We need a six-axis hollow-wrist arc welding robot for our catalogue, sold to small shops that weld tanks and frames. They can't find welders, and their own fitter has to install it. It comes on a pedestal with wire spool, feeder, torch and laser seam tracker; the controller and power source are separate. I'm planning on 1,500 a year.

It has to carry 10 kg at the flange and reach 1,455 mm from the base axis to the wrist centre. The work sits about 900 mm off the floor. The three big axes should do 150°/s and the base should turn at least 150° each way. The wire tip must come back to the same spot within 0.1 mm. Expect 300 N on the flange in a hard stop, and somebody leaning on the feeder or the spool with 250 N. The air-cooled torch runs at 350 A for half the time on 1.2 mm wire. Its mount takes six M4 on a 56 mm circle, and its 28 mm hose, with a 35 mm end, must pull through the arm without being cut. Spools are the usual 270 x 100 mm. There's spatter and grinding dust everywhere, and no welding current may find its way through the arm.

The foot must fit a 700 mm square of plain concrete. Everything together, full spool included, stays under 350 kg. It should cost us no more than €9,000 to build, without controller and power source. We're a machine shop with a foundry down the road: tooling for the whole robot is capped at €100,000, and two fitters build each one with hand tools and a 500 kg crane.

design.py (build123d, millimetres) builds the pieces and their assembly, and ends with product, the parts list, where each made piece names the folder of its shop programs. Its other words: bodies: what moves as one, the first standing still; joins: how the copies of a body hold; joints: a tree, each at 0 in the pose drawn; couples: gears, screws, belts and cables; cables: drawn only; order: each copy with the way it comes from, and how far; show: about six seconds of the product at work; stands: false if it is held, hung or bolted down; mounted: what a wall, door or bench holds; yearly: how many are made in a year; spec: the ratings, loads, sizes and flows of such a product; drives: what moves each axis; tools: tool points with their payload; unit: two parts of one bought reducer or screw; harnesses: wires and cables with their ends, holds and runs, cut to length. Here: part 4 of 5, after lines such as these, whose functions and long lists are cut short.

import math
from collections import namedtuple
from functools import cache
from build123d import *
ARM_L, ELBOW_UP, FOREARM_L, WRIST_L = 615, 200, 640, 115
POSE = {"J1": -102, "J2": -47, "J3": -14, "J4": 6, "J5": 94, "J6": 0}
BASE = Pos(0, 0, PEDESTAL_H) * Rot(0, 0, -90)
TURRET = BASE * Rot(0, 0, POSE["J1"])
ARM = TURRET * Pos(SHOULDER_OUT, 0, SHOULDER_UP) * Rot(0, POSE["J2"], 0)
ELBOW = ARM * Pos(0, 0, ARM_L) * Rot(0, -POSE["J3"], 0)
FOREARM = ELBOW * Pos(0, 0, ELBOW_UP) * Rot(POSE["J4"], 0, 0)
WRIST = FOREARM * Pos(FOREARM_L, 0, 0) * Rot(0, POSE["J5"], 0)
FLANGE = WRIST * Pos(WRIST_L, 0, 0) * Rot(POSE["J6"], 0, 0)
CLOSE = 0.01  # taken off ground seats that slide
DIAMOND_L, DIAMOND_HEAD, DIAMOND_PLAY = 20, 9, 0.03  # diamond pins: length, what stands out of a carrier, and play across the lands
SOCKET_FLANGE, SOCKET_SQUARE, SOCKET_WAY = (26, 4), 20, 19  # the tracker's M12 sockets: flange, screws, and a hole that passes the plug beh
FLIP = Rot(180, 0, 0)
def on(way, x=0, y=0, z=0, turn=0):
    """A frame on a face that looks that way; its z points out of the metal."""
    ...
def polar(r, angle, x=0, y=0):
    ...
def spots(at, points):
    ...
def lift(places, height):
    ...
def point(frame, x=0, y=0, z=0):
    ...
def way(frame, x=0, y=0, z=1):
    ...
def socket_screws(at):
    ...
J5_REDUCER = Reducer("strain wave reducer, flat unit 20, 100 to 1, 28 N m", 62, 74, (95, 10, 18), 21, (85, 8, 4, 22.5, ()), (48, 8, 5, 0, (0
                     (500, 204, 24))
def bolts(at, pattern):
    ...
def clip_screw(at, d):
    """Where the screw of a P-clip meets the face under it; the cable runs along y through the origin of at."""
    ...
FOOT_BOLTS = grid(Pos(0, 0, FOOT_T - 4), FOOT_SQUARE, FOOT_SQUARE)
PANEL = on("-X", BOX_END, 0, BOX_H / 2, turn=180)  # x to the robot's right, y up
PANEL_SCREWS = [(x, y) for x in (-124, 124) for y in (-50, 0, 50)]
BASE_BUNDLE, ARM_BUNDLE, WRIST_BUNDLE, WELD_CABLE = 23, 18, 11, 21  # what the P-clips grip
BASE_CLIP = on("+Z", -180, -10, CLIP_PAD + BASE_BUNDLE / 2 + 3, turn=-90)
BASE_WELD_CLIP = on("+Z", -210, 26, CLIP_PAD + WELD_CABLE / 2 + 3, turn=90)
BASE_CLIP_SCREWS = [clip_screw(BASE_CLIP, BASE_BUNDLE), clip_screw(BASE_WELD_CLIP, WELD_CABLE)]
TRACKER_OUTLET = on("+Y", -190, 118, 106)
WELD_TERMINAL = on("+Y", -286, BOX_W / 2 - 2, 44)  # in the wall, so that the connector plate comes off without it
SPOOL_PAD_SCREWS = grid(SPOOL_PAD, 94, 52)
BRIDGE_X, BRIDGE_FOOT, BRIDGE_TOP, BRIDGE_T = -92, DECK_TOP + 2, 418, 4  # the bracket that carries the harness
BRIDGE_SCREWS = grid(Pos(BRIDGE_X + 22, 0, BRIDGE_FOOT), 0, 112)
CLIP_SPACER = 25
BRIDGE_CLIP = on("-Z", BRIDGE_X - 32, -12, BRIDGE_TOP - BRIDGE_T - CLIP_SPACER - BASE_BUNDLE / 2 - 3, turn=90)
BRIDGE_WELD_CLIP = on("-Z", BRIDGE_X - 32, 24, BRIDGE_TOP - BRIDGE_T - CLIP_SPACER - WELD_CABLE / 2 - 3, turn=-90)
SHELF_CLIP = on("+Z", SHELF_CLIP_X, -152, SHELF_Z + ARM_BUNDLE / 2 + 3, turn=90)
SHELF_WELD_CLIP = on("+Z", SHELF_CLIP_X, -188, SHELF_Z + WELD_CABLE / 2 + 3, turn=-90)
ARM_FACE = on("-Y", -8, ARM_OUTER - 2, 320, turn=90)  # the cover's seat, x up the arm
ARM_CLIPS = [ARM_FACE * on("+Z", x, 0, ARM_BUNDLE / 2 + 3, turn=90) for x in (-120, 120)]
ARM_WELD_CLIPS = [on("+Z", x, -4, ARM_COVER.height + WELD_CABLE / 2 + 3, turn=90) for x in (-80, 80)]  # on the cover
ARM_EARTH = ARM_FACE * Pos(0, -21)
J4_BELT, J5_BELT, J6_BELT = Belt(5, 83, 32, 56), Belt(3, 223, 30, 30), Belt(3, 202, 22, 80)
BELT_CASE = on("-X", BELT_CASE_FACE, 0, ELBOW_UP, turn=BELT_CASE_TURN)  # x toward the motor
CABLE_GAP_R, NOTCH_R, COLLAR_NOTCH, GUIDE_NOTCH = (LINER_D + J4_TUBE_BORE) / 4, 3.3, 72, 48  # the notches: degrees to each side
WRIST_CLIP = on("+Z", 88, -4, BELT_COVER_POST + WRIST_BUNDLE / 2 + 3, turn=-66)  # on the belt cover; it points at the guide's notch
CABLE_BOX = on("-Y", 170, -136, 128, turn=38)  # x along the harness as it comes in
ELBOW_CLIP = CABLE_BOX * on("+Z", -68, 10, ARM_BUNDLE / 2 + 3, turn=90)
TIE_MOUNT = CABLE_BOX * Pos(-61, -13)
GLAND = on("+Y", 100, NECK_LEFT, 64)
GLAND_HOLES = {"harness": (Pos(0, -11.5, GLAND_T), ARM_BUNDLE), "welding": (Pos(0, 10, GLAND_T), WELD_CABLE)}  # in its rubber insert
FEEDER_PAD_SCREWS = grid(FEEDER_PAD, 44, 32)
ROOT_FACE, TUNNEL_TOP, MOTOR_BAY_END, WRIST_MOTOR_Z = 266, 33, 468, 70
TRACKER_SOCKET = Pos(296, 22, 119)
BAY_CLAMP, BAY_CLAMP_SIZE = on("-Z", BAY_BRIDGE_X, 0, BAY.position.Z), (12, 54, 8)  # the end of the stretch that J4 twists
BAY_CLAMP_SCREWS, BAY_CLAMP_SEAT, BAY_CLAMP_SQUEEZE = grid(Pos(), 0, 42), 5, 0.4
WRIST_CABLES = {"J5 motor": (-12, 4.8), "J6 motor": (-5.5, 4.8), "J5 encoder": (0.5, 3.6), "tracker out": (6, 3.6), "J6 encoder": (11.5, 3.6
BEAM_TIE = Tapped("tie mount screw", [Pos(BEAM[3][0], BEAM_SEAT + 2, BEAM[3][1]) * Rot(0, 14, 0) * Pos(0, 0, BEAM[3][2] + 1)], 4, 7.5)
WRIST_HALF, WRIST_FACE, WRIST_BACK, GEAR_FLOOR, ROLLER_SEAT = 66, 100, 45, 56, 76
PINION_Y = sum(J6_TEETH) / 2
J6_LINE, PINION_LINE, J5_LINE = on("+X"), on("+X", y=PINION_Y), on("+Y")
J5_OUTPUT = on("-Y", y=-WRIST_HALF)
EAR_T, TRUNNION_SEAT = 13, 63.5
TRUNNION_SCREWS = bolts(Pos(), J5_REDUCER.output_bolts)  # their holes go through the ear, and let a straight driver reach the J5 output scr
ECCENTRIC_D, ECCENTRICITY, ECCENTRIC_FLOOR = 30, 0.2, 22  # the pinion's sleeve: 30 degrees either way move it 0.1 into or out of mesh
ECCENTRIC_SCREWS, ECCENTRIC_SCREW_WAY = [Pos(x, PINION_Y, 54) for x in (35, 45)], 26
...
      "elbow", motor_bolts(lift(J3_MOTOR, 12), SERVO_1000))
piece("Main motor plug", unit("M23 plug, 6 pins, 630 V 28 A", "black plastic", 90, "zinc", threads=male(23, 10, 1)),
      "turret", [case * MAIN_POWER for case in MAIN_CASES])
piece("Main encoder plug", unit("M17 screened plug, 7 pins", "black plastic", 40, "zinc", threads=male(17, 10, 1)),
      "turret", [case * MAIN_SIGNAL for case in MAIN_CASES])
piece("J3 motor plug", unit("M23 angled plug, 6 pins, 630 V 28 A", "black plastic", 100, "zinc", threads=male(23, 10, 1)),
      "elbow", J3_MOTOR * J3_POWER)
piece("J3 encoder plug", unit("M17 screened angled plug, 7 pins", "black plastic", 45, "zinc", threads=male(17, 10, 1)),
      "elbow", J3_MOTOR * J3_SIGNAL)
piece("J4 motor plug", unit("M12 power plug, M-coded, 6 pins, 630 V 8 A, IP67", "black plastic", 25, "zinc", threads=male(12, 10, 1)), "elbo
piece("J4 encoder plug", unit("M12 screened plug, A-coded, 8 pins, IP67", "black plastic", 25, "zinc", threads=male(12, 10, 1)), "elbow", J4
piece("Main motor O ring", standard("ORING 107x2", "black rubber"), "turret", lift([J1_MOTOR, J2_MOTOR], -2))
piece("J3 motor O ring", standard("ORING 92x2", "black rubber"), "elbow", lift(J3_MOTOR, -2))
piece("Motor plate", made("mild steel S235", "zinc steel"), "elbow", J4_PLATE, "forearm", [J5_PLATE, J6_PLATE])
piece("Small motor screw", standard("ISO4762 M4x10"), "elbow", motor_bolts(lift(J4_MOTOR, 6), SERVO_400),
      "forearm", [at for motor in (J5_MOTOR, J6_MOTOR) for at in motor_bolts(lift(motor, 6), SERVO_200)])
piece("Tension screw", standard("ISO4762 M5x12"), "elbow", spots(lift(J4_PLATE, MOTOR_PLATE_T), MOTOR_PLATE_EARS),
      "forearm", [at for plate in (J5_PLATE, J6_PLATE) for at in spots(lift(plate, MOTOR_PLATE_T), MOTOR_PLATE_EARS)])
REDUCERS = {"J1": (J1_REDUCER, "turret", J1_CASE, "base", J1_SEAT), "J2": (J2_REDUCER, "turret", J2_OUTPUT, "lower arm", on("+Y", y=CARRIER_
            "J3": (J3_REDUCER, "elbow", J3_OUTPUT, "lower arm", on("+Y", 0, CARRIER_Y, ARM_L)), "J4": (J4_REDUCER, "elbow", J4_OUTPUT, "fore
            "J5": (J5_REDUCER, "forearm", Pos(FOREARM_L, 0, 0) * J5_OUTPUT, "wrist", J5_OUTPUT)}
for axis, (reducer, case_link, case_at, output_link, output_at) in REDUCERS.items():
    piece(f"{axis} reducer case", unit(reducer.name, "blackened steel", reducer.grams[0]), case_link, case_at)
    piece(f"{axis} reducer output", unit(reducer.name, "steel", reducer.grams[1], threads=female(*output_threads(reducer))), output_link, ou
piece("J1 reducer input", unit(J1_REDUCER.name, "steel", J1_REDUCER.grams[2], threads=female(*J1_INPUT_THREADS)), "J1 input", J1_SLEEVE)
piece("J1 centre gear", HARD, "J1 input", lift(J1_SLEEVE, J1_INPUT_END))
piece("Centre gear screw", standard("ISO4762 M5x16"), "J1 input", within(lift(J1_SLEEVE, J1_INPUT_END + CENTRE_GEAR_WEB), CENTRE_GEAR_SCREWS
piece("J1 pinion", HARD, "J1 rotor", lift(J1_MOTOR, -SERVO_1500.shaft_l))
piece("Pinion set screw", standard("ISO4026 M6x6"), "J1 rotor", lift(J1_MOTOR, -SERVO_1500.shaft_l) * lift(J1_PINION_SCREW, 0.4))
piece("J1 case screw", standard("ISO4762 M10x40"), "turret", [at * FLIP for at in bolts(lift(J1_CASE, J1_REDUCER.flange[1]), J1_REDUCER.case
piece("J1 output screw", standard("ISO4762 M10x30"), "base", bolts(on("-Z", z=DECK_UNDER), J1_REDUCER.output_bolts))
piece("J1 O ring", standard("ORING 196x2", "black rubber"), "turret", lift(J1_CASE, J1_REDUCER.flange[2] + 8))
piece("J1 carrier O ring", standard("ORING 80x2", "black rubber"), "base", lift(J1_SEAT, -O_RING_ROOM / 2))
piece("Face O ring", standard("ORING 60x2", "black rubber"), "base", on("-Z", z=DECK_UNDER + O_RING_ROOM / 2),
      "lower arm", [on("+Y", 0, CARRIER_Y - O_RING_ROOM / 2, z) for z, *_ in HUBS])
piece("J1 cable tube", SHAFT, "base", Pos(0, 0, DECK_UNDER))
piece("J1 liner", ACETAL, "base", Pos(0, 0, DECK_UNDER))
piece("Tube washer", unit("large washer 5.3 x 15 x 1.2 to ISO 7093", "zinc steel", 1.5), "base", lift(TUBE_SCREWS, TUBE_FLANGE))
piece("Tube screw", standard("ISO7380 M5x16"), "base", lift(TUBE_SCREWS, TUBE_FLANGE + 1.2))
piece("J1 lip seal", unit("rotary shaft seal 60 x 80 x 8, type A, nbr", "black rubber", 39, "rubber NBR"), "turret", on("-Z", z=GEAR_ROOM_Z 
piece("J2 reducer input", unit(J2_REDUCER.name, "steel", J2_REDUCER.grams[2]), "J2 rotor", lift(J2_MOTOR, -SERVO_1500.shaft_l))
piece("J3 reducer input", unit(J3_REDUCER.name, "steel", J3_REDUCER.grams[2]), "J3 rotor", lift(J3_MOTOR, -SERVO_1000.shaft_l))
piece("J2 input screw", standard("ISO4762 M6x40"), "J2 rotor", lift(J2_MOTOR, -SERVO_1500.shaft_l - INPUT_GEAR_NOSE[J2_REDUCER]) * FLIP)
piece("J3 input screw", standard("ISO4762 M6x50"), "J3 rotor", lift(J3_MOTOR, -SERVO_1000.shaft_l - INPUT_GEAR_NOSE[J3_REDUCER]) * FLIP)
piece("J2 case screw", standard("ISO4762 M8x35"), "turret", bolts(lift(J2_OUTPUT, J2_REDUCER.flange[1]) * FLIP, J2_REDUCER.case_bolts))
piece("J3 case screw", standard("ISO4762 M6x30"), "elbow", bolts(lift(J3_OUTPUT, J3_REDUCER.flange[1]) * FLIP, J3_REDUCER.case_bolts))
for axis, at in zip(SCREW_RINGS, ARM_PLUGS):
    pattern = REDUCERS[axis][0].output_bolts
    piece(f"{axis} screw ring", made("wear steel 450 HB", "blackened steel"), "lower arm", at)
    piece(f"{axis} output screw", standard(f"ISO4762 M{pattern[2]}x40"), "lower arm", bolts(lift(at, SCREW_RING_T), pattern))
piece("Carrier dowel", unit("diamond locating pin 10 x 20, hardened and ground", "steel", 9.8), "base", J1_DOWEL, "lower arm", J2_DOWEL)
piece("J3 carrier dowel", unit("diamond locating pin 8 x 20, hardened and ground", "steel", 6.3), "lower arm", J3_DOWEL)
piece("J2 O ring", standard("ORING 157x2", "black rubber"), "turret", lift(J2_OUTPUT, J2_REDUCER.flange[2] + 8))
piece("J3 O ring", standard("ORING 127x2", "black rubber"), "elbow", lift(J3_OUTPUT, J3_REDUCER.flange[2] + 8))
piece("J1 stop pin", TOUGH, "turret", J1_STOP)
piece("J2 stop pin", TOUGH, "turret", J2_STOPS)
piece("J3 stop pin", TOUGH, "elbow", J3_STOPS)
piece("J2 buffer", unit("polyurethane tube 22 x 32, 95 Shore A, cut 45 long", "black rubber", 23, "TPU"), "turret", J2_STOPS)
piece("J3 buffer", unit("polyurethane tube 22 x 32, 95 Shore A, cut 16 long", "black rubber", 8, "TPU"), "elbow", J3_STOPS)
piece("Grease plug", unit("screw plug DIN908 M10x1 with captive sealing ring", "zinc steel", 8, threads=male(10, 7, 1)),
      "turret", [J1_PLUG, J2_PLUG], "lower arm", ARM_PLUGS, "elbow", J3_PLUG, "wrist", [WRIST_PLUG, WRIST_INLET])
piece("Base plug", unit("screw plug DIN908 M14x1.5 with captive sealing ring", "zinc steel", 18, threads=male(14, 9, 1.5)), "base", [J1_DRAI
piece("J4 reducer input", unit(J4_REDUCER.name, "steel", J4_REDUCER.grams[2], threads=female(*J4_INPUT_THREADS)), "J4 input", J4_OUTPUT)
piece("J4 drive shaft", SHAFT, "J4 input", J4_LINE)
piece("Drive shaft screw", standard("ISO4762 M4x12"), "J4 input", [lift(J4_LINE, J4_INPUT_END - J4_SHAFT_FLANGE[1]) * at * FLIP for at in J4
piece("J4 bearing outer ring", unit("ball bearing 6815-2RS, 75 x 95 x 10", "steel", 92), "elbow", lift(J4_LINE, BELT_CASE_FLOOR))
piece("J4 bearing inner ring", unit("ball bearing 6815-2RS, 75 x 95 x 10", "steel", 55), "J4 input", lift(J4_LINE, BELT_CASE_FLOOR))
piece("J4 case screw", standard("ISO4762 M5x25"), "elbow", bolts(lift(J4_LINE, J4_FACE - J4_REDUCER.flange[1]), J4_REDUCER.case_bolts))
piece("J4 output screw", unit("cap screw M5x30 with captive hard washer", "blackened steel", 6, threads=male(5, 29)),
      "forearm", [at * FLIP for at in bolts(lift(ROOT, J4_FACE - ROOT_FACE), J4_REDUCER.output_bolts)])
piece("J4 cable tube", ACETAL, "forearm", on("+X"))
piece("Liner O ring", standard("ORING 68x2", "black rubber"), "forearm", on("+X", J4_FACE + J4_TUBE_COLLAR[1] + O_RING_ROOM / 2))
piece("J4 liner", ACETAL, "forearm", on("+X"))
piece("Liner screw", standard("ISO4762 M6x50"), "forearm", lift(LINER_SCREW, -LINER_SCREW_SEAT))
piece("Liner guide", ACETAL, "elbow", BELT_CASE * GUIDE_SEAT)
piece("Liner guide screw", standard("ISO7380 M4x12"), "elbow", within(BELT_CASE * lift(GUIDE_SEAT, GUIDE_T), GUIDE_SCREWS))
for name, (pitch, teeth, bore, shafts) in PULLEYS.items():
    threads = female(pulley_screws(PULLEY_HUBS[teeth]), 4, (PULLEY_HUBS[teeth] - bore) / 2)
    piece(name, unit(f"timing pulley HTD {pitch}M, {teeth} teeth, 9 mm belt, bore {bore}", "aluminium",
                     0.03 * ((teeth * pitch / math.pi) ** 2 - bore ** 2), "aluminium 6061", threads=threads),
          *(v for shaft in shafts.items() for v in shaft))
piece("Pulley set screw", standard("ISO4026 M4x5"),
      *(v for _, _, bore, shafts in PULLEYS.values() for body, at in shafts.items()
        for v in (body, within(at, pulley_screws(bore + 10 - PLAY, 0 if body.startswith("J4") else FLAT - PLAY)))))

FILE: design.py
for axis, belt, at, grams in (("J5", J5_BELT, J5_DRIVEN, 17), ("J6", J6_BELT, J6_DRIVEN, 148)):
    piece(f"{axis} shaft pulley", unit(f"hubless timing pulley HTD 3M, {belt.driven} teeth, 9 mm belt, stepped bore 10 with keyway", "aluminium", grams, "aluminium 6061"),
          f"{axis} input", at)
piece("J4 belt", unit("timing belt HTD 415-5M-9", "black rubber", 13, "rubber", flexible=True), "elbow", J4_LOOP)
piece("J5 belt", unit("timing belt HTD 669-3M-9", "black rubber", 15, "rubber", flexible=True), "forearm", J5_LOOP)
piece("J6 belt", unit("timing belt HTD 606-3M-9", "black rubber", 14, "rubber", flexible=True), "forearm", J6_LOOP)

# J5
J5_UNIT, J5_SHAFT = REDUCERS["J5"][2], lift(J5_DRIVEN, WRIST_HALF - PULLEY_Y)
piece("J5 reducer input", unit(J5_REDUCER.name, "steel", J5_REDUCER.grams[2], threads=female([Pos(0, 0, PULLEY_WEB_Y - 0.5 - WRIST_HALF)], 4, 9)), "J5 input", J5_SHAFT)
piece("J5 input cap", MOUNT, "forearm", J5_UNIT)
piece("Cap bearing outer ring", unit("ball bearing 6900-2RS, 10 x 22 x 6", "steel", 7), "forearm", lift(J5_UNIT, J5_CAP_BEARING[0]))
piece("Cap bearing inner ring", unit("ball bearing 6900-2RS, 10 x 22 x 6", "steel", 3), "J5 input", lift(J5_UNIT, J5_CAP_BEARING[0]))
piece("Pilot bearing outer ring", unit(J5_REDUCER.name, "steel", 2), "wrist", lift(J5_OUTPUT, J5_PILOT_Z))
piece("Pilot bearing inner ring", unit(J5_REDUCER.name, "steel", 1), "J5 input", lift(J5_UNIT, J5_PILOT_Z))
piece("J5 case screw", standard("ISO4762 M4x20"), "forearm", bolts(lift(J5_UNIT, J5_CAP_FLANGE), J5_REDUCER.case_bolts))
piece("J5 output screw", unit("cap screw M5x22 with captive hard washer", "blackened steel", 5, threads=male(5, 21)),
      "wrist", [at * FLIP for at in bolts(lift(J5_OUTPUT, -EAR_T), J5_REDUCER.output_bolts)])
piece("Wrist trunnion", SHAFT, "wrist", J5_LINE)
piece("Trunnion screw", standard("ISO4762 M6x30"), "wrist", within(lift(J5_LINE, TRUNNION_HEAD), TRUNNION_SCREWS))
piece("J5 bearing outer ring", unit("ball bearing 6812-2RS, 60 x 78 x 10", "steel", 50), "forearm", on("+Y", FOREARM_L, 70))
piece("J5 bearing inner ring", unit("ball bearing 6812-2RS, 60 x 78 x 10", "steel", 55), "wrist", lift(J5_LINE, 70))

# J6
ON_FLANGE = FLANGE.inverse() * WRIST * J6_LINE
INPUT_SHAFT = lift(BEVEL_PINION_AT, -PINION_Y)
INPUT_BEARINGS, PINION_BEARINGS = [lift(J5_LINE, y) for y in INPUT_BEARING_Y], [lift(PINION_LINE, x) for x in PINION_BEARING_X]
piece("J6 input shaft", TOUGH, "J6 input", INPUT_SHAFT)
piece("Bevel pinion", unit("hardened and lapped bevel gear, module 1, 15 teeth, bore 6", "steel", 7), "J6 input", BEVEL_PINION_AT)
piece("Bevel pin", unit("slotted spring pin 2 x 10 to ISO 8752", "blackened steel", 0.2, "spring steel"),
      "J6 input", BEVEL_PINION_AT * on("+X", -5, 0, BEVEL_PIN_Y - PINION_Y))
piece("Bevel wheel", unit("hardened and lapped bevel gear, module 1, 30 teeth, bore 10 with keyway", "steel", 32), "J6 pinion", PINION_LINE)
piece("J6 pinion", HARD, "J6 pinion", PINION_LINE)
piece("Eccentric sleeve", made("steel C45", "steel"), "wrist", PINION_LINE)
piece("Sleeve set screw", standard("ISO4026 M6x10"), "wrist", [Pos(at.position.X, PINION_Y, ECCENTRICITY + (ECCENTRIC_D - CLOSE) / 2 + 10) for at in ECCENTRIC_SCREWS])
piece("Small bearing outer ring", standard("BEARING 6000", "steel"), "wrist", INPUT_BEARINGS[:1] + PINION_BEARINGS)
piece("Small bearing inner ring", standard("BEARING 6000", "steel"), "J6 input", INPUT_BEARINGS[0], "J6 pinion", PINION_BEARINGS)
piece("Sealed bearing outer ring", unit("ball bearing 6000-2RS, 10 x 26 x 8", "steel", 14), "wrist", INPUT_BEARINGS[1])
piece("Sealed bearing inner ring", unit("ball bearing 6000-2RS, 10 x 26 x 8", "steel", 5), "J6 input", INPUT_BEARINGS[1])
piece("Input spacer", unit("hardened and ground spacer sleeve 10 x 14 x 9", "steel", 5), "J6 input", lift(INPUT_BEARINGS[0], BEARING_W))
piece("Pinion spacer", unit("hardened and ground spacer sleeve 10 x 14 x 19.5", "steel", 11), "J6 pinion", lift(PINION_BEARINGS[0], BEARING_W))
piece("J6 input seal", unit("rotary shaft seal 14 x 22 x 5, type A, nbr", "black rubber", 3, "rubber NBR"), "wrist", lift(J5_LINE, INPUT_SEAL_END) * FLIP)
piece("Bevel shim", unit("shim ring 10 x 14, 0.4 to 0.6 in steps of 0.01", "steel", 0.3, "spring steel"),
      "J6 input", lift(INPUT_BEARINGS[0], -SHIM_T), "J6 pinion", lift(PINION_BEARINGS[0], -SHIM_T))
# by body: the middle of the key, and the face under the end washer
KEYED_ENDS = {"J5 input": (lift(J5_SHAFT, PULLEY_KEY_Y - WRIST_HALF), lift(J5_SHAFT, PULLEY_WEB_Y - WRIST_HALF)),
              "J6 input": (lift(INPUT_SHAFT, PULLEY_KEY_Y), lift(INPUT_SHAFT, PULLEY_WEB_Y)),
              "J6 pinion": (lift(PINION_LINE, BEVEL_KEY_X), lift(PINION_LINE, BEVEL_NOSE) * FLIP)}
piece("Shaft key", unit("parallel key 3 x 3 x 7 to DIN 6885 A", "steel", 0.4, "steel C45"),
      *(v for body, (at, _) in KEYED_ENDS.items() for v in (body, at * on("+X", JOURNAL / 2 - KEY_DEPTH))))
piece("End washer", unit("hardened shaft end washer 4.3 x 14 x 2", "blackened steel", 2.2), *(v for body, (_, at) in KEYED_ENDS.items() for v in (body, at)))
piece("End screw", standard("ISO7380 M4x10"), *(v for body, (_, at) in KEYED_ENDS.items() for v in (body, lift(at, 2))))
piece("J6 ring gear", made("alloy steel 42CrMo4", "steel"), "flange", ON_FLANGE * Rot(0, 0, RING_GEAR_TURN))
piece("Ring gear screw", standard("ISO4762 M4x30"), "flange", [lift(ON_FLANGE, RING_GEAR_TEETH.z0) * at * FLIP for at in RING_GEAR_SCREWS])
piece("J6 roller bearing outer ring", unit("crossed roller bearing 70 x 100 x 13, split outer ring, 27.7 kN", "steel", 200),
      "wrist", lift(J6_LINE, ROLLER_SEAT))
piece("J6 roller bearing inner ring", unit("crossed roller bearing 70 x 100 x 13, split outer ring, 27.7 kN", "steel", 150),
      "flange", lift(ON_FLANGE, ROLLER_SEAT))
piece("Tool flange", made("alloy steel 42CrMo4", "nickel"), "flange", ON_FLANGE)
piece("Roller bearing shim", unit("shim ring 90 x 100, 0.4 to 0.7 in steps of 0.02", "steel", 5.5, "spring steel"), "wrist", lift(WRIST_PLATE_AT, -WRIST_SPIGOT[1] - SHIM_T))
piece("J6 front seal", unit("rotary shaft seal 75 x 90 x 8, type A, nbr", "black rubber", 30, "rubber NBR"), "wrist", lift(WRIST_PLATE_AT, 2) * FLIP)
piece("Hose guide", ACETAL, "wrist", HOSE_GUIDE_SEAT)
piece("Hose guide screw", standard("ISO7380 M4x16"), "wrist", within(lift(HOSE_GUIDE_SEAT, HOSE_GUIDE_T), HOSE_GUIDE_SCREWS))
piece("J6 rear seal", unit("rotary shaft seal 50 x 60 x 7, type A, nbr", "black rubber", 12, "rubber NBR"), "wrist", lift(J6_LINE, GEAR_FLOOR - 7))

# connector plate and encoder board
PANEL_OUT, PANEL_IN = lift(PANEL, PANEL_T), PANEL * BOARD * FLIP
piece("Connector plate", made("mild steel S235", BLACK), "base", PANEL)
piece("Connector plate screw", standard("ISO4762 M5x12"), "base", spots(PANEL_OUT, PANEL_SCREWS))
piece("Power socket", unit("modular heavy-duty panel socket 16B, 250 V, 8 poles of 40 A, 36 of 10 A, and two leading earth contacts", "grey paint", 210, "aluminium"),
      "base", PANEL_OUT * POWER_SOCKET.at)
piece("Signal socket", unit("heavy-duty panel socket 6B, 24 poles, 250 V 10 A", "grey paint", 140, "aluminium"), "base", PANEL_OUT * SIGNAL_SOCKET.at)
piece("Socket screw", standard("ISO4762 M4x8"), "base", within(lift(PANEL, 4), SOCKET_SCREWS))
piece("Welding terminal", unit("welding socket 50-70, 400 A, with insulating body and shrouded clamp", "black plastic", 150, "brass", threads=male(24, 27, 1.5)),
      "base", WELD_TERMINAL)
piece("Gas union", unit("push-in bulkhead union for 6 mm hose", "nickel", 22, "brass", threads=male(12, 20, 1)), "base", PANEL_OUT * GAS_UNION)
piece("Battery box", unit("panel battery holder with screw cap and lithium cell ER26500, 3.6 V", "black plastic", 85, "ABS",
                          threads=male(32, 20, 1.5)), "base", PANEL_OUT * BATTERY_BOX)
piece("Union nut", unit("lock nut M12 x 1", "nickel", 4, "brass", threads=female([Pos(0, 0, 4)], 12, 4, 1)), "base", PANEL * GAS_UNION * FLIP)
piece("Battery box nut", unit("lock nut M32 x 1.5", "black plastic", 5, "PA6", threads=female([Pos(0, 0, 6)], 32, 6, 1.5)),
      "base", PANEL * BATTERY_BOX * FLIP)
piece("Earth stud", standard("ISO4762 M5x16"), "base", PANEL_OUT * EARTH_STUD)
piece("Earth bar", unit("earth terminal bar, 8 ways of 6 mm2, on feet", "brass", 45, "brass"), "base", PANEL * EARTH_BAR)
piece("Earth bar screw", standard("ISO4762 M4x6", "zinc steel"), "base", within(PANEL * lift(EARTH_BAR, 2), EARTH_BAR_SCREWS))
piece("Earth nut", standard("ISO4032 M5", "zinc steel"), "base", [lift(PANEL * EARTH_STUD * FLIP, z) for z in (0, 6.1)])
piece("Earth lock washer", unit("toothed lock washer 5.3 to DIN 6798", "zinc steel", 0.3, "spring steel"),
      "base", lift(PANEL * EARTH_STUD * FLIP, 5.5), "lower arm", lift(ARM_EARTH, 0.8))
piece("Arm earth screw", standard("ISO4762 M5x12"), "lower arm", lift(ARM_EARTH, 1.4))
piece("Encoder board", made("FR4", "green plastic"), "base", lift(PANEL_IN, BOARD_SPACER))
piece("Board spacer", unit("hexagon standoff M3 x 12, tapped through", "brass", 1.6, "brass",
                           threads=female([Pos(0, 0, BOARD_SPACER)], 3, BOARD_SPACER)), "base", within(PANEL_IN, BOARD_SCREWS))
piece("Board screw", standard("ISO4762 M3x8"),
      "base", within(PANEL_OUT * BOARD, BOARD_SCREWS) + within(lift(PANEL_IN, BOARD_SPACER + BOARD_SIZE[2]), BOARD_SCREWS))
piece("Tracker socket", unit("M12 square-flange socket with gasket and Micro-Fit header, 8 pins, 30 V 2 A", "nickel", 30, "zinc"),
      "base", TRACKER_OUTLET, "forearm", TRACKER_SOCKET)
piece("Tracker socket screw", standard("ISO4762 M3x10", "zinc steel"),
      "base", socket_screws(lift(TRACKER_OUTLET, SOCKET_FLANGE[1])), "forearm", socket_screws(lift(TRACKER_SOCKET, SOCKET_FLANGE[1])))

# cable clips
piece("Base clip", unit("rubber-lined P-clip 23, M6", "zinc steel", 18), "base", BASE_CLIP, "turret", BRIDGE_CLIP)
piece("Arm clip", unit("rubber-lined P-clip 18, M6", "zinc steel", 15), "turret", SHELF_CLIP, "lower arm", ARM_CLIPS, "elbow", ELBOW_CLIP)
piece("Weld clip", unit("rubber-lined P-clip 21, M6", "zinc steel", 17), "base", BASE_WELD_CLIP, "turret", [BRIDGE_WELD_CLIP, SHELF_WELD_CLIP],
      "lower arm", within(ARM_FACE, ARM_WELD_CLIPS), "elbow", FEEDER_WELD_CLIP)
piece("Small clip", unit("rubber-lined P-clip 11, M6", "zinc steel", 11), "elbow", BELT_CASE * WRIST_CLIP)
piece("Bay clamp", ACETAL, "forearm", BAY_CLAMP)
piece("Base clip bolt", standard("ISO4762 M6x12"), "base", lift(BASE_CLIP_SCREWS, 2))
piece("Feeder clip screw", standard("ISO4762 M6x12"), "elbow", lift(FEEDER_CLIP_SCREW, 2))
piece("Bay clip screw", standard("ISO7380 M4x12"), "forearm", within(lift(BAY_CLAMP, BAY_CLAMP_SEAT), BAY_CLAMP_SCREWS))
piece("Shelf clip screw", standard("ISO4762 M6x16"), "turret", lift(SHELF_SCREWS, 2))
piece("Clip nut", standard("ISO7040 M6", "zinc steel"),
      "turret", [lift(at, -BRIDGE_T) * FLIP for at in lift(HANGING_SCREWS, -CLIP_SPACER) + SHELF_SCREWS])
piece("Clip screw", standard("ISO4762 M6x10"), "lower arm", [lift(clip_screw(at, ARM_BUNDLE), 2) for at in ARM_CLIPS],
      "elbow", lift([clip_screw(ELBOW_CLIP, ARM_BUNDLE), clip_screw(BELT_CASE * WRIST_CLIP, WRIST_BUNDLE)], 2))
piece("Tie mount", unit("screw-on cable tie mount, M4", "black plastic", 1.6, "PA6"), "elbow", TIE_MOUNT, "forearm", BEAM_TIE.places)
piece("Tie mount screw", standard("ISO7380 M4x8"), "elbow", lift(TIE_MOUNT, 2), "forearm", lift(BEAM_TIE.places, 2))
piece("Outer clip screw", standard("ISO4762 M6x10"), "lower arm", [lift(clip_screw(ARM_FACE * at, WELD_CABLE), 2) for at in ARM_WELD_CLIPS])
piece("Clip spacer", unit("aluminium spacer 12 x 6.6 x 25", "aluminium", 5, "aluminium"), "turret", HANGING_SCREWS)
piece("Hanging clip screw", standard("ISO4762 M6x40"), "turret", lift(HANGING_SCREWS, 2))
piece("Harness bracket", BRACKET, "turret", BRIDGE)
piece("Harness bracket screw", standard("ISO4762 M8x16"), "turret", lift(BRIDGE_SCREWS, BRIDGE_T))

# spool and feeder
HOLDER, FEEDER = "spool holder 52 mm with friction brake", "four-roll robot wire feeder, 24 V 80 W, with gas valve"
piece("Spool bracket", BRACKET, "turret", SPOOL_ARM)
piece("Spool bracket screw", standard("ISO7380 M8x16"), "turret", lift(SPOOL_PAD_SCREWS, SPOOL_BRACKET_T))
piece("Spool guard", made("PC", "clear"), "turret", GUARD)
piece("Guard screw", standard("ISO7380 M5x8"), "turret", [GUARD * lift(at, -GUARD_FLOOR) * FLIP for at in GUARD_SCREWS])
piece("Spool spindle", unit(HOLDER, "zinc steel", 420, threads=male(16, 28)), "turret", SPOOL)
piece("Spool hub", unit(HOLDER, "black plastic", 170, "PA6"), "spool", SPOOL)

piece("Spool nut", unit(HOLDER, "black plastic", 50, "PA6"), "spool", lift(SPOOL, SPOOL_START + SPOOL_W - 4))
piece("Wire spool", unit("spool D270 of 1.2 mm welding wire", "#30343c plastic", 650, "PS"), "spool", lift(SPOOL, SPOOL_START))
piece("Wire coil", unit("spool D270 of 1.2 mm welding wire", "copper", 15000, "steel"), "spool", lift(SPOOL, SPOOL_START))
# the wire is live while the robot welds: spool, hub, guard and conduit fitting insulate it from the arm
piece("Conduit fitting", unit("insulating wire conduit fitting M16", "light grey plastic", 33, "PA6-GF30", threads=male(16, 28)),
      "turret", CONDUIT_END)
piece("Bracket nut", standard("ISO7040 M16", "zinc steel"), "turret", [lift(at, -SPOOL_BRACKET_T) * FLIP for at in (SPOOL, CONDUIT_END)])
BOOTS = lift(CONDUIT_END, 30 - BOOT_GRIP), lift(FEEDER_INLET, -BOOT_GRIP)
piece("Conduit boot", unit("rubber bend protector for 18 mm wire conduit", "black rubber", 85, "rubber NBR"), "turret", BOOTS[0], "elbow", BOOTS[1])
piece("Feeder bracket", BRACKET, "elbow", FEEDER_SHELF)
piece("Feeder bracket screw", standard("ISO4762 M8x16"), "elbow", lift(FEEDER_PAD_SCREWS, FEEDER_BRACKET_T))
piece("Wire feeder", unit(FEEDER, BLACK, 5600, "aluminium", threads=female([*FEEDER_SCREWS, FEEDER_CLIP_SCREW], 6, 14)), "elbow", Pos())
piece("Feeder cover", unit(FEEDER, "#b52f35 paint", 700, "steel"), "elbow", Pos())
piece("Feeder latch", unit(FEEDER, "black plastic", 10, "PA6"), "elbow", Pos())
FEEDER_BUSHES = lift(FEEDER_SCREWS, FEEDER_INSULATOR_T + FEEDER_BRACKET_T)
piece("Feeder insulator", ACETAL, "elbow", lift(FEEDER_SHELF, FEEDER_BRACKET_T))
piece("Feeder bush", INSULATOR, "elbow", FEEDER_BUSHES)
piece("Feeder washer", standard("ISO7089 M6", "zinc steel"), "elbow", lift(FEEDER_BUSHES, BUSH_COLLAR))
piece("Feeder screw", standard("ISO4762 M6x25"), "elbow", lift(FEEDER_BUSHES, BUSH_COLLAR + 1.6))

# torch and seam tracker
TORCH = "air-cooled robot MIG torch 350 A with collision sensor"
piece("Torch adaptor", MOUNT, "flange", TOOL)
piece("Tool dowel", standard("ISO2338 4x10", "steel"), "flange", TOOL * lift(TOOL_DOWEL, -5.5))
piece("Adaptor screw", standard("ISO4762 M4x35", "zinc steel"), "flange", within(lift(TOOL, ADAPTOR_L), TOOL_SCREWS))
piece("Torch bar", MOUNT, "flange", TOOL)
piece("Bar dowel", standard("ISO2338 6x20", "steel"), "flange", within(TOOL, lift(BAR_DOWELS[::2], -BAR_DOWEL_DEPTH)))
BAR_DIAGONAL, BAR_PIN_HEAD = Rot(0, 0, -math.degrees(math.atan2(BAR_JOINT[1], BAR_JOINT[0]))), DIAMOND_L - BAR_DOWEL_DEPTH  # the lands stand across the line to the dowel
piece("Bar diamond pin", unit("diamond locating pin 6 x 20, hardened and ground", "steel", 3.4),
      "flange", [TOOL * at * BAR_DIAGONAL * FLIP for at in lift(BAR_DOWELS[1::2], BAR_PIN_HEAD)])
piece("Bar screw", standard("ISO4762 M6x16"), "flange", within(TOOL, lift(BAR_SCREWS, BAR_T - 4)))
piece("Torch clamp", MOUNT, "flange", lift(TOOL, TORCH_CLAMP_Z))
piece("Torch sleeve", INSULATOR, "flange", lift(TOOL, TORCH_CLAMP_Z))
piece("Torch clamp screw", standard("ISO4762 M6x20"), "flange", lift(TOOL, TORCH_CLAMP_Z) * clamp_screw(TORCH_CLAMP))
piece("Torch body", unit(TORCH, "nickel", 520, "brass", threads=female([SWITCH_SOCKET], 12, 12, 1)), "flange", TOOL)
piece("Switch plug", unit("M12 angled plug, 4 pins, IP67", "black plastic", 20, "zinc", threads=male(12, 10, 1)), "flange", TOOL * SWITCH_SOCKET)
piece("Torch nut", unit(TORCH, "brass", 70, "brass"), "flange", TOOL)
piece("Torch boot", unit(TORCH, "black plastic", 60, "PA6"), "flange", TOOL)
piece("Torch neck", unit(TORCH, "stainless steel", 300, "copper"), "flange", TOOL)
piece("Torch insulator", unit(TORCH, "black plastic", 8, "bakelite"), "flange", TOOL * NOZZLE)
piece("Gas nozzle", unit(TORCH, "#77705f paint", 150, "copper"), "flange", TOOL * NOZZLE)
piece("Neck clamp", MOUNT, "flange", TOOL * NECK_CLAMP_AT)
piece("Neck sleeve", INSULATOR, "flange", TOOL * NECK_CLAMP_AT)
piece("Neck clamp screw", standard("ISO4762 M4x16"), "flange", TOOL * NECK_CLAMP_AT * clamp_screw(NECK_CLAMP))
piece("Tracker plate", MOUNT, "flange", TOOL * TRACKER_MOUNT)
piece("Tracker plate screw", standard("ISO4762 M4x12"), "flange", within(TOOL * NECK_CLAMP_AT, lift(clamp_feet(NECK_CLAMP), TRACKER_PLATE_T)))
piece("Seam tracker", unit("laser seam tracking sensor, 24 V 8 W", "#17668f paint", 620, "aluminium",
                           threads=female([at * FLIP for at in TRACKER_SCREWS], 4, 9) + female([TRACKER_PLUG], 17, 12, 1)),
      "flange", TOOL * lift(TRACKER_MOUNT, TRACKER_PLATE_T))
piece("Tracker plug", unit("M17 screened plug, 7 pins, metal shell", "nickel", 32, "zinc", threads=male(17, 10, 1)),
      "flange", TOOL * lift(TRACKER_MOUNT, TRACKER_PLATE_T) * TRACKER_PLUG)
piece("Tracker screw", standard("ISO4762 M4x12"), "flange", [TOOL * TRACKER_MOUNT * at * FLIP for at in TRACKER_SCREWS])


# ================================================================ order of assembly
def every(name):
    return [f"{name}-{k + 1}" for k in range(len(PLACES[name]))] if name in PLACES else [name]


def place(copy):
    name, _, number = copy.rpartition("-")
    return PLACES[name][int(number) - 1]


def put(*names, along=None, back=False, travel=80):
    """One step for copies that go in together; they come from +z of the copy named by along (or of the first), or from its back."""
    together = [copy for name in names for copy in every(name)]
    frame = along if isinstance(along, Location) else place(every(along)[0] if along else together[0])
    return {"put": together, "from": way(frame, z=-1 if back else 1), "travel": travel}


def fit(name, numbers=None, travel=60):
    """Screws, plugs and the like, each along its own axis: one step for each direction."""
    ways = {}
    for copy in [f"{name}-{k}" for k in numbers] if numbers else every(name):
        ways.setdefault(tuple(round(v, 3) for v in way(place(copy))), []).append(copy)
    return [put(*same, travel=travel) for same in ways.values()]


def reach_in(names, rise, frame, x, y, z=0):
    """A step for copies that are brought in sideways under something, and then set down."""
    return {"put": names, "path": [[rise * v for v in way(place(names[0]))], [math.hypot(x, y, z) * v for v in way(frame, x, y, z)]]}


def aside(name, steps, along, back=False, travel=150):
    """A sub-assembly, built on the bench and then brought in."""
    return [{"group": name, "steps": [{"put": steps[0]["put"]}, *steps[1:]]}, put("@" + name, along=along, back=back, travel=travel)]


def motor(size, k=1):
    return put(*(f"{size} motor {part}-{k}" for part in ("stator", "rotor", "brake", "encoder")))


def gearbox(axis, *more, **words):
    return put(f"{axis} reducer case", f"{axis} reducer output", *more, **words)


def rings(name, k=1, **words):
    return put(f"{name} outer ring-{k}", f"{name} inner ring-{k}", **words)


def belt_motor(axis, size, k, plate):
    """A small motor on its slotted plate, brought in tail first."""
    return [*aside(f"{axis} motor", [motor(size, k), put(f"Motor plate-{plate}"),
                                     *fit("Small motor screw", range(4 * plate - 3, 4 * plate + 1), 140)], f"Motor plate-{plate}", travel=200),
            *fit("Tension screw", (2 * plate - 1, 2 * plate))]


def belt_set(axis, pulleys, screws):
    # the endless belt is laid round both pulleys, and the three are pushed on together
    return [*(put(name, back=axis == "J4") for name in pulleys), *fit("Pulley set screw", screws, 12 if axis == "J4" else 60),
            {"put": [f"{axis} belt-1"], "in_place": "wound"}]


def end_screw(k):
    return [put(f"End washer-{k}"), *fit("End screw", [k])]


# Cap screws are class 12.9; they and the set screws are fitted with medium thread locker.
ORDER = [
    {"put": ["Floor plate-1"]}, put("Column"), put("Column rib", travel=500), put("Top plate"), *fit("Floor anchor"), put("Foot dowel"),
    put("Foot diamond pin", back=True),
    *aside("J1", [put("Turret"), put("J1 stop pin"), put("J2 stop pin"), put("J1 lip seal"),  # the machine shop presses the stop pins into the bare castings
                  *aside("J1 reducer", [gearbox("J1", "J1 reducer input"), put("Carrier dowel-1", back=True), put("J1 O ring"), put("J1 centre gear"),
                                        *fit("Centre gear screw")],
                         "J1 reducer case", back=True),
                  *fit("J1 case screw"), put("J1 carrier O ring", back=True),
                  put("Base", back=True, travel=150), *fit("J1 output screw", travel=110),
                  put("Face O ring-1"), put("J1 cable tube", back=True, travel=210), put("J1 liner", back=True, travel=220),
                  put("Tube washer"), *fit("Tube screw", travel=90)], "Base"),
    *(reach_in([bolt], 42, BASE, 0, at.position.Y) for bolt, at in zip(every("Foot bolt"), FOOT_BOLTS)), put("Name plate"),
    *fit("Grease plug", (1, 2)), *fit("Base plug", [1]), *fit("Welding terminal"),
    put("Base clip-1", "Weld clip-1", along="Connector plate", travel=170), *fit("Base clip bolt", travel=140), *fit("Base plug", (2, 3), 12),
    *aside("J2 reducer", [gearbox("J2"), put("Carrier dowel-2", back=True), put("J2 O ring")], "J2 reducer case", back=True), *fit("J2 case screw"),
    put("J2 buffer"),
    *aside("J1 motor", [motor("Main"), put("Main motor O ring-1", back=True), put("J1 pinion", back=True), *fit("Pinion set screw")],
           "Main motor stator-1", travel=420), *fit("Motor screw", range(1, 5), 200),
    *aside("J2 motor", [motor("Main", 2), put("Main motor O ring-2", back=True), put("J2 reducer input", back=True), *fit("J2 input screw")],
           "Main motor stator-2", travel=280), *fit("Motor screw", range(5, 9), 200),
    *aside("harness bracket", [put("Harness bracket"), put("Clip spacer"), put("Base clip-2"), put("Weld clip-2"), *fit("Hanging clip screw"),
                               *fit("Clip nut", (1, 2))], "Turret", travel=250), *fit("Harness bracket screw"),
    *aside("lower arm", [put("Lower arm"), put("Face O ring-2", "Face O ring-3")], "J2 reducer case", back=True, travel=160),
    put("J2 screw ring"), *fit("J2 output screw"),
    *aside("elbow", [put("Elbow housing"), put("J3 stop pin"), *aside("J3 reducer", [gearbox("J3"), put("J3 carrier dowel", back=True), put("J3 O ring")], "J3 reducer case", back=True),
                     *fit("J3 case screw"), put("J3 buffer"),
                     *aside("J3 motor", [motor("J3"), put("J3 motor O ring", back=True), put("J3 reducer input", back=True), *fit("J3 input screw")],
                            "J3 motor stator"), *fit("Motor screw", range(9, 13), 170),
                     *aside("J4 reducer", [gearbox("J4", "J4 reducer input"), put("J4 drive shaft", back=True),
                                           *fit("Drive shaft screw", travel=200)], "J4 drive shaft", travel=260),
                     *fit("J4 case screw"), rings("J4 bearing", back=True), *belt_motor("J4", "J4", 1, 1),
                     *belt_set("J4", ("J4 motor pulley", "J4 shaft pulley"), range(1, 5)),
                     put("Belt cover"), *fit("Belt cover screw"), put("Liner guide"), *fit("Liner guide screw"),
                     put("Gland plate"), *fit("Gland screw"), put("Gland insert")], "J3 reducer case"),
    put("J3 screw ring"), *fit("J3 output screw"), *fit("Grease plug", (3, 4, 5)),
    put("J4 cable tube", travel=300), put("Liner O ring"), put("Forearm", along="J4 liner"), reach_in(every("J4 output screw"), 30, FOREARM, 160, 0, -80),
    put("J4 liner", travel=460), *fit("Liner screw"),
    *aside("wrist", [put("Wrist housing"), put("J6 rear seal"), reach_in(["Bevel wheel-1"], -7, WRIST, 0, 80),
                     *aside("J6 pinion", [put("J6 pinion"), rings("Small bearing", 3, back=True), put("Pinion spacer", back=True), put("Eccentric sleeve", back=True),
                                          rings("Small bearing", 2, back=True), put("Bevel shim-2", back=True), put("Shaft key-3")], "J6 pinion"),
                     reach_in(["End washer-3"], 3, WRIST, 0, 80), *fit("End screw", [3]),
                     *aside("flange", [put("Tool flange"), rings("J6 roller bearing", back=True), put("J6 ring gear", back=True),
                                       *fit("Ring gear screw"), put("Tool dowel")], "Tool flange"),
                     *fit("Sleeve set screw"),  # once the sleeve has been turned to the backlash wanted
                     put("Roller bearing shim"), *aside("wrist plate", [put("Wrist plate"), put("J6 front seal")], "Wrist plate"), *fit("Wrist plate screw"),
                     *fit("Grease plug", (6, 7)), put("Hose guide", travel=100), *fit("Hose guide screw", travel=100)], "Tool flange"),
    # the unit's input shaft comes apart from it: it is pressed into the cap's bearing on the bench, over a sleeve that backs the inner ring
    *aside("J5 reducer", [gearbox("J5", "Pilot bearing outer ring", "Pilot bearing inner ring"),
                          *aside("J5 input", [put("J5 input cap"), rings("Cap bearing", back=True), put("J5 reducer input", back=True), put("Shaft key-1")],
                                 "J5 input cap")], "J5 reducer case"), *fit("J5 case screw"), *fit("J5 output screw", travel=30),
    *aside("trunnion", [put("Wrist trunnion"), put("J6 input seal"),
                        *aside("J6 input", [put("J6 input shaft"), put("Bevel pinion", back=True), put("Bevel pin"), put("Bevel shim-1"), rings("Small bearing"),
                                            put("Input spacer")], "Wrist trunnion", back=True),
                        rings("Sealed bearing"), put("Shaft key-2"), rings("J5 bearing", back=True)], "Wrist trunnion"), *fit("Trunnion screw"),
    *belt_motor("J5", "Wrist", 1, 2), *belt_set("J5", ("J5 pulley", "J5 shaft pulley"), (5, 6)), *end_screw(1),
    *belt_motor("J6", "Wrist", 2, 3), *belt_set("J6", ("J6 motor pulley", "J6 shaft pulley"), (7, 8)), *end_screw(2),
    *fit("Arm clip"), *fit("Tie mount"), *fit("Tie mount screw"), *fit("Weld clip", [3]), *fit("Small clip"), put("Bay clamp"), *fit("Bay clip screw"),
    *fit("Shelf clip screw", travel=30), *fit("Clip nut", (3, 4), 20), put("Bay gasket"), put("Bay grommet", along="Bay gasket"),
    *fit("Clip screw", travel=30),
    put("Earth lock washer-2"), *fit("Arm earth screw"),
    *(step for plug in ("Main motor plug", "Main encoder plug", "J3 motor plug", "J3 encoder plug", "J4 motor plug", "J4 encoder plug")
      for step in fit(plug, travel=14)),
    put("Feeder bracket", along="Feeder bracket screw"), *fit("Feeder bracket screw"), put("Feeder insulator", along="Feeder bracket screw", travel=300),
    put("Wire feeder", "Feeder cover", "Feeder latch", along="Feeder bracket screw", travel=300), *fit("Weld clip", [6]), *fit("Feeder clip screw"),
    *fit("Feeder bush"), *fit("Feeder washer"), *fit("Feeder screw"),
    *fit("Tracker socket"), *fit("Tracker socket screw"),  # each is plugged outside, on the cable's service loop, and goes in without turning

    *aside("connector plate", [put("Connector plate"), put("Power socket", "Signal socket", "Gas union", "Battery box"),
                               *fit("Socket screw"), *fit("Earth stud"), put("Earth bar"), *fit("Earth bar screw"),
                               put("Union nut", "Battery box nut", "Earth nut-1"), put("Earth lock washer-1"), put("Earth nut-2"),
                               put("Board spacer"), *fit("Board screw", range(1, 5)), put("Encoder board"), *fit("Board screw", range(5, 9))],
           "Connector plate"),
    *fit("Connector plate screw"), put("Arm cover"), *fit("Arm cover screw"), *fit("Weld clip", (4, 5)), *fit("Outer clip screw"),
    put("Cable cover"), *fit("Cable cover screw"), put("Bay cover"), *fit("Bay cover screw"),
    put("Cover gasket-1"), put("Cover gasket-2", back=True), put("Right forearm cover"), put("Left forearm cover"), *fit("Forearm cover screw"),
    *aside("spool", [put("Spool bracket"), put("Spool guard", back=True), *fit("Guard screw", travel=110), put("Spool spindle", "Spool hub"),
                     put("Conduit fitting"), *fit("Bracket nut", travel=30)], "Spool hub"),
    *fit("Spool bracket screw"), put("Wire spool", "Wire coil", travel=130), put("Spool nut"), *fit("Conduit boot"),
    put("Torch adaptor"), *fit("Adaptor screw"), *fit("Bar dowel", [1]), put("Bar diamond pin-1", back=True, travel=60),
    *aside("torch holder", [put("Torch clamp"), *fit("Bar dowel", [2]), put("Bar diamond pin-2", back=True, travel=60), put("Torch bar", along="Bar screw"),
                            *fit("Bar screw", (3, 4))], "Bar screw"),
    *fit("Bar screw", (1, 2)), put("Torch sleeve"), put("Torch body", "Torch neck"), *fit("Torch clamp screw"),
    put("Torch nut", "Torch boot", back=True, travel=260), *fit("Switch plug", travel=14),  # the hose comes through the wrist, its switch lead first
    put("Neck clamp"), put("Neck sleeve"), *fit("Neck clamp screw"),
    put("Torch insulator", "Gas nozzle"),
    *aside("tracker", [put("Tracker plate"), put("Seam tracker"), *fit("Tracker screw"), *fit("Tracker plug")], "Tracker plate"), *fit("Tracker plate screw"),
]

JOINS = [["Column-1", "Floor plate-1", "weld"], ["Column-1", "Top plate-1", "weld"], *([rib, "Column-1", "weld"] for rib in every("Column rib")),  # MAG fillet welds
         ["Name plate-1", "Base-1", "glue"],
         *([a, b, "clamp"] for a, b in [("Torch clamp-1", "Torch sleeve-1"), ("Torch sleeve-1", "Torch body-1"), ("Neck clamp-1", "Neck sleeve-1"), ("Neck sleeve-1", "Torch neck-1")]),
         *([a, b, "press"] for a, b in [
             ("J1 lip seal-1", "Turret-1"), ("J6 rear seal-1", "Wrist housing-1"), ("J6 front seal-1", "Wrist plate-1"),
             ("Tool dowel-1", "Tool flange-1"), ("Bevel pin-1", "Bevel pinion-1"),
             *zip(every("J2 buffer") + every("J3 buffer"), every("J2 stop pin") + every("J3 stop pin")),
             *((pin, "Turret-1") for pin in every("J1 stop pin") + every("J2 stop pin")), *((pin, "Elbow housing-1") for pin in every("J3 stop pin")),
             *((pin, "Top plate-1") for pin in every("Foot dowel") + every("Foot diamond pin")),
             *zip(every("Bar dowel") + every("Bar diamond pin"), 2 * ["Torch adaptor-1", "Torch clamp-1"]),
             *zip(every("Carrier dowel") + every("J3 carrier dowel"), (f"J{k} reducer output-1" for k in (1, 2, 3))),
             ("Gland insert-1", "Gland plate-1"), ("Bay grommet-1", "Bay cover-1"), ("Conduit boot-1", "Conduit fitting-1"), ("Conduit boot-2", "Wire feeder-1"),
             ("J4 bearing outer ring-1", "Elbow housing-1"), ("J4 bearing inner ring-1", "J4 drive shaft-1"),
             ("J5 bearing inner ring-1", "Wrist trunnion-1"), ("J6 input seal-1", "Wrist trunnion-1"), ("J6 roller bearing inner ring-1", "J6 ring gear-1"),
             ("Cap bearing outer ring-1", "J5 input cap-1"), ("Cap bearing inner ring-1", "J5 reducer input-1"),
             ("Sealed bearing outer ring-1", "Wrist trunnion-1"), ("Sealed bearing inner ring-1", "J6 input shaft-1"),
             *zip(every("Small bearing outer ring"), ("Wrist trunnion-1", "Eccentric sleeve-1", "Eccentric sleeve-1")),
             *zip(every("Small bearing inner ring"), ("J6 input shaft-1", "J6 pinion-1", "J6 pinion-1"))])]


# ================================================================ wiring
# The controller and the welding source stand in cabinets of their own; the emergency stop there cuts the drives and drops the brakes.
#   3 x 200 V, one servo drive an axis    power socket   J1, J2 9.5 A (24 peak) on 2.5 mm2; J3 5 A (15) on 1 mm2; J4 2.8 A (8.4), J5, J6 1.6 A (4.8) on 0.5 mm2
#   protective earth                      power socket   its two leading earth contacts: one to the stud, one to the bar that earths the six motors and the lower arm
#   24 V 4 A, one brake relay an axis     power socket   J1 to J3 0.8 A, J4 to J6 0.3 A, on 0.25 mm2 (J4: 0.34)
#   24 V 5 A from the welding source      power socket   feeder motor 3.3 A, gas valve 0.3 A, collision switch; 0.5 mm2
#   5 V 1 A from the drives               signal socket  encoder board, fused 1.5 A; six encoders of 0.1 A, each with its RS-485 pair in a cable whose screen is earthed at both ends
#   3.6 V cell                            battery box    encoder board, through a diode to the encoders' turn counters
#   24 V 0.4 A and Ethernet               tracker socket seam tracker
#   welding current, 350 A at half arc time (247 A rms), welding terminal to the feeder and on through the torch cable; shielding gas from the gas union
def socket(copy, by, at, **more):
    return {"on": copy, "by": by, "at": point(at), "out": way(at), "row": way(at, 1, 0, 0), **more}


def lug(copy, size, at):
    """A ring terminal on the stud that stands on at; its wire leaves along x."""
    return {"on": copy, "by": f"ring M{size}", "at": point(at), "out": way(at, 1, 0, 0), "row": way(at)}


def clip(copy):
    return {"by": copy, "at": point(place(copy)), "along": way(place(copy), 0, 1, 0)}


def hold(frame, at, along, **more):
    return {"at": point(frame, *at), "along": way(frame, *along), **more}


def gland(hole):
    return hold(ELBOW * GLAND * GLAND_HOLES[hole][0], (0, 0, 0), (0, 0, 1), by="Gland insert-1")


def via(frame, *points):
    return [point(frame, *p) for p in points]


def sleeved(*way_points):
    """A run in a closed, spatter-proof sleeve of silicone-coated glass fibre; the wires lie loose in it."""
    return {"via": list(way_points), "cover": "sleeve"}


def earth_link(name, k, length, way_point, end):
    """From one of the power socket's earth contacts."""
    return {"name": name, "after": "Earth nut-1", "ends": {"earth contact": socket("Power socket-1", "ferrule", place("Power socket-1") * EARTH_CONTACTS[k]), "earth": end},
            "runs": [["earth contact", length, *via(BASE, way_point), "earth"]], "wires": [["PE", "earth contact.1", "earth.1", "2.5 mm2 flex green-yellow"]]}


def through_j1(y):
    """Up the J1 liner, beside the other bundle."""
    return [point(BASE * Rot(0, 0, POSE["J1"] * k / 4), 0, y, z) for k, z in enumerate((64, 125, 190, 250, 310))]


def through_j4(name, free, tail, *points):
    """One of the wrist's cables, greased: it lies in a bow round the liner, which J4 draws out into half a turn of a helix. It is free from clip to clamp; its tail goes on from there."""
    y, d = WRIST_CABLES[name]
    bow = [(x, *polar(CABLE_GAP_R, 90 - math.degrees(y / CABLE_GAP_R) + J4_BOW * math.sin(math.pi * x / 250) ** 2)) for x in range(0, 251, 25)]
    return ["belt cover", free, *via(ELBOW, (-27, y + 9, ELBOW_UP + CABLE_GAP_R), (-8, y, ELBOW_UP + bow[0][2])),
            *via(FOREARM, *bow[1:], (ROOT_FACE, *bow[0][1:]), (309, y, 25)), f"bay {name}", tail, *via(FOREARM, *points), name]


J4_BOW = 80  # degrees round the liner
MOTOR_LEADS = {"J1": ("Main", 1, 2.5, 9.5), "J2": ("Main", 2, 2.5, 9.5), "J3": ("J3", 1, 1, 5), "J4": ("J4", 1, 0.5, 2.8),
               "J5": ("Wrist", 1, 0.5, 1.6), "J6": ("Wrist", 2, 0.5, 1.6)}
MOTOR_PLUGS = {(23, 17): ("M23 6", "M17 7"), (12, 12): ("M12 power 6", "M12 8"), (): ("Micro-Fit 2x3", "Micro-Fit 2x4")}  # the last two lie in the closed motor bay, their wires led off sideways
DATA_CABLE = {"kind": "7x0.08 screened twisted-pair robot cable, ETFE", "d": 3.6}  # three pairs and the drain wire
TRACKER_CORES = [[net, str(pin), str(pin), colour, load] for pin, (net, colour, load) in
                 enumerate([("+24V_TRACKER", "brown", 0.4), ("0V_TRACKER", "blue", 0.4), ("TX+", "yellow", 0.01), ("TX-", "orange", 0.01),
                            ("RX+", "white", 0.01), ("RX-", "green", 0.01), ("SCREEN", "grey", 0)], 1)]
GREEN_CABLE = {"kind": "7x0.14 screened robot cable green", "d": 6, "cores": TRACKER_CORES}
PANEL_FRONT = BASE * PANEL_OUT
BACK = lift(PANEL_FRONT, -14)
ENDS = {
    "power": socket("Power socket-1", "ferrule", BACK * POWER_SOCKET.at * FLIP,
                    pins={str(k + 1): point(BACK * POWER_SOCKET.at, 5 * (k // 4 - 5), 6 * (k % 4 - 1.5)) for k in range(36)}),
    "earth bar": socket("Earth bar-1", "ferrule", place("Earth bar-1") * EARTH_WAYS[4],
                        pins={str(k): point(place("Earth bar-1") * at) for k, at in enumerate(EARTH_WAYS[1:], 1)}),
    "arm earth": lug("Arm earth screw-1", 5, ARM * ARM_EARTH * Rot(0, 0, 180)),
    "gas in": socket("Gas union-1", "fitting", lift(PANEL_FRONT * GAS_UNION * FLIP, 20), after="Union nut-1"),
    "tracker in": socket("Tracker socket-1", "Micro-Fit 2x4", lift(BASE * TRACKER_OUTLET * FLIP, 9)),
    "encoders 1-3": {"board": "Encoder board-1", "ref": "J2", "after": "Encoder board-1"},
    "encoders 4-6": {"board": "Encoder board-1", "ref": "J3", "after": "Encoder board-1"},
    "feeder": socket("Wire feeder-1", "M17 6", ELBOW * FEEDER_SOCKET),
    "gas out": socket("Wire feeder-1", "fitting", ELBOW * FEEDER_GAS),
    "tracker out": socket("Tracker socket-2", "Micro-Fit 2x4", lift(FOREARM * TRACKER_SOCKET * FLIP, 9), fitted_in_place=True),
}
WIRES, CABLES = [["PE", "earth bar.7", "arm earth.1", "1.5 mm2 flex green-yellow"]], []
for k, (axis, (size, n, mm2, amps)) in enumerate(MOTOR_LEADS.items()):
    servo, case = MOTORS[size][0], place(f"{size} motor stator-{n}")
    for part, end, thread, by, mouth in zip(("brake", "encoder"), ("motor", "encoder"), servo.plugs or (0, 0), MOTOR_PLUGS[servo.plugs], socket_mouths(servo)):
        if thread:
            plug = socket(f"{size} motor {part}-{n}", by, case * mouth * plug_outlet(thread, axis == "J3"), drawn=f"{size} {end} plug-{n}", fitted_in_place=size != "Main")
        else:
            plug = socket(f"{size} motor {part}-{n}", by, case * mouth, exit=way(FOREARM, 1, 0, 0), fitted_in_place=True)
        ENDS[f"{axis} {end}"] = {**plug, "keyed": "marked with its axis; a swapped pair doesn't reach"}
    brake, thin = 0.8 if servo.frame > 100 else 0.3, 0.34 if axis == "J4" else 0.25
    leads = [(f"{axis}_U", mm2, "red", amps), (f"{axis}_V", mm2, "white", amps), (f"{axis}_W", mm2, "black", amps), ("PE", mm2, "green-yellow", 0),
             (f"{axis}_BRAKE", thin, "brown", brake), ("0V_BRAKE", thin, "blue", brake)]
    poles = [f"power.{5 * k + pole}" for pole in range(1, 6)]
    poles.insert(3, f"earth bar.{k + 1}")
    WIRES += [[net, poles[pin - 1], f"{axis} motor.{pin}", f"{area} mm2 flex {colour}", load]
              for pin, (net, area, colour, load) in enumerate(leads, 1)]
    CABLES.append({**DATA_CABLE, "from": "encoders 1-3" if k < 3 else "encoders 4-6", "to": f"{axis} encoder",
                   "cores": [[net, str(19 + k % 3 if net == "SCREEN" else 6 * (k % 3) + pin), str(pin), colour, 0.1 if pin < 3 else 0.01]
                             for pin, (net, colour) in enumerate(zip(ENCODER_NETS[axis], ("red", "black", "blue", "violet", "brown", "white", "grey")), 1)]})
WIRES += [[net, f"power.{30 + pin}", f"feeder.{pin}", f"0.5 mm2 flex {colour}", load]
          for pin, (net, colour, load) in enumerate([("FEED+", "orange", 3.3), ("FEED-", "grey", 3.3), ("GAS+", "violet", 0.3), ("GAS-", "pink", 0.3),
                                                     ("CRASH_A", "brown", 0.02), ("CRASH_B", "blue", 0.02)], 1)]
CABLES += [{"kind": "PU hose 6x4 black", "d": 6, "from": "gas in", "to": "gas out"},
           {**DATA_CABLE, "from": "tracker in", "to": "tracker out", "cores": TRACKER_CORES}]

HARNESSES = [
    {"name": "Arm", "after": "Feeder screw-1", "ends": ENDS, "wires": WIRES, "cables": CABLES,
     "holds": {"base": clip("Base clip-1"), "bridge": clip("Base clip-2"), "shelf": clip("Arm clip-1"), "arm low": clip("Arm clip-2"),
               "arm high": clip("Arm clip-3"),
               "elbow": clip("Arm clip-4"), "belt cover": clip("Small clip-1"), "gland": gland("harness"), "feeder end": hold(ELBOW, (-270, 4, -22), (-1, 0, 0)),
               "turret motors": hold(TURRET, (-172, 56, 358), (0, 1, 0)),
               **{f"bay {name}": hold(FOREARM * BAY_CLAMP, (0, -y, (d - BAY_CLAMP_SQUEEZE) / 2), (1, 0, 0), by="Bay clamp-1") for name, (y, d) in WRIST_CABLES.items()}},
     "runs": [
         # service loops let the connector plate be held off while it is wired
         sleeved("power", 210, *via(BASE, (-250, -14, 92)), "base"), ["earth bar", 200, *via(BASE, (-252, 8, 96)), "base"],
         ["gas in", 220, *via(BASE, (-226, -82, 60), (-240, -30, 44)), "base"],
         ["encoders 1-3", 230, *via(BASE, (-226, -62, 104), (-244, -20, 62)), "base"],
         ["encoders 4-6", 235, *via(BASE, (-226, -76, 100), (-244, -26, 58)), "base"],
         ["tracker in", 280, *via(BASE, (-188, 50, 108), (-204, 0, 108), (-256, 8, 76)), "base"],
         sleeved("base", 610, *via(BASE, (-90, -11, 20), (-24, -12, 26)), *through_j1(-12), *via(TURRET, (-40, -12, 370)), "bridge"),  # twists in the J1 tube
         sleeved("bridge", 108, *via(TURRET, (-160, -4, 362), (-173, 22, 353)), "turret motors"), sleeved("turret motors", 120, "J1 motor"), ["turret motors", 125, "J1 encoder"],
         sleeved("turret motors", 272, *via(TURRET, (-130, 110, 390), (-40, 136, 420)), "J2 motor"),
         ["turret motors", 318, *via(TURRET, (-130, 150, 384), (-20, 172, 410)), "J2 encoder"],
         sleeved("bridge", 322, *via(TURRET, (-190, -82, 346), (-130, -152, 310)), "shelf"),
         sleeved("shelf", 565, *via(TURRET, (120, -154, 330), (170, -154, 420), (120, -150, 500)), "arm low"),  # loop round J2
         sleeved("arm low", 242, "arm high"), ["arm low", 112, "arm earth"],
         sleeved("arm high", 440, *via(ARM, (-10, -170, 660)), "elbow"),  # loop round J3, wide enough to pass outside the welding lead's
         sleeved("elbow", 290, *via(ELBOW * CABLE_BOX, (-22, 6, 10), (4, 6, -28), (-8, 8, -66), (-40, 10, -100), (-75, 4, -145)), "gland"),
         sleeved("gland", 125, "J3 motor"), ["gland", 155, "J3 encoder"], sleeved("gland", 125, "J4 motor"), ["gland", 140, "J4 encoder"],
         sleeved("gland", 515, *via(ELBOW, (50, 92, 74), (-50, 88, 72), (-84, 80, 0), (-150, 52, -42)), "feeder end"),
         sleeved("feeder end", 102, "feeder"), ["feeder end", 145, "gas out"],
         sleeved("gland", 280, *via(ELBOW, (76, 104, 104), (20, 136, 146), (-28, 122, 200)), "belt cover"),
         through_j4("J5 motor", 540, 100, (423, -23, 24), (406, -32, 24), (384, -16, 28)),
         through_j4("J6 motor", 532, 58, (434, -7, 30), (443, 2, 33)),
         through_j4("J5 encoder", 524, 122, (433, 18, 22), (412, 37, 23), (386, 24, 28)),
         through_j4("J6 encoder", 520, 78, (436, 12, 26), (452, -4, 27)),
         through_j4("tracker out", 523, 335, (436, -16, 22), (406, -39, 24), (346, -26, 26), (322, -22, 40), (296, -28, 46), (284, -4, 50), (294, 20, 76))]},
    earth_link("Frame earth", 1, 95, (-282, -66, 46), lug("Earth stud-1", 5, lift(BASE * PANEL * EARTH_STUD * FLIP, 4.7) * Rot(0, 0, 180))),
    earth_link("Bar earth", 0, 95, (-264, 26, 50), socket("Earth bar-1", "ferrule", place("Earth bar-1") * EARTH_WAYS[0])),
    {"name": "Signal", "after": "Encoder board-1",
     "ends": {"socket": socket("Signal socket-1", "ferrule", BACK * SIGNAL_SOCKET.at * FLIP,
                               pins={str(k + 1): point(BACK * SIGNAL_SOCKET.at, 5 * (k // 2 - 3.5), 6 * (k % 2) - 3) for k in range(len(CONTROLLER_PINS))}),
              "board": {"board": "Encoder board-1", "ref": "J1"}},
     "runs": [["socket", 145, *via(BASE, (-250, -32, 90)), "board"]],
     "cables": [{"kind": "15x0.14 screened twisted-pair cable", "d": 6, "from": "socket", "to": "board",
                 "cores": [[net, str(pin), str(pin), (("black", "red") if pin < 3 else ("violet", "blue"))[pin % 2], 0.6 if pin < 3 else 0.01]
                           for pin, net in enumerate(CONTROLLER_PINS, 1)]}]},
    {"name": "Battery", "after": "Encoder board-1",
     "ends": {"box": socket("Battery box-1", "lead", lift(PANEL_FRONT * BATTERY_BOX * FLIP, 48)), "board": {"board": "Encoder board-1", "ref": "J4"}},
     "runs": [{"via": ["box", 180, *via(BASE, (-246, 20, 104)), "board"], "cover": "twisted"}],
     "wires": [["CELL", "box.1", "board.1", "AWG24 red", 0.01], ["GND", "box.2", "board.2", "AWG24 black", 0.01]]},
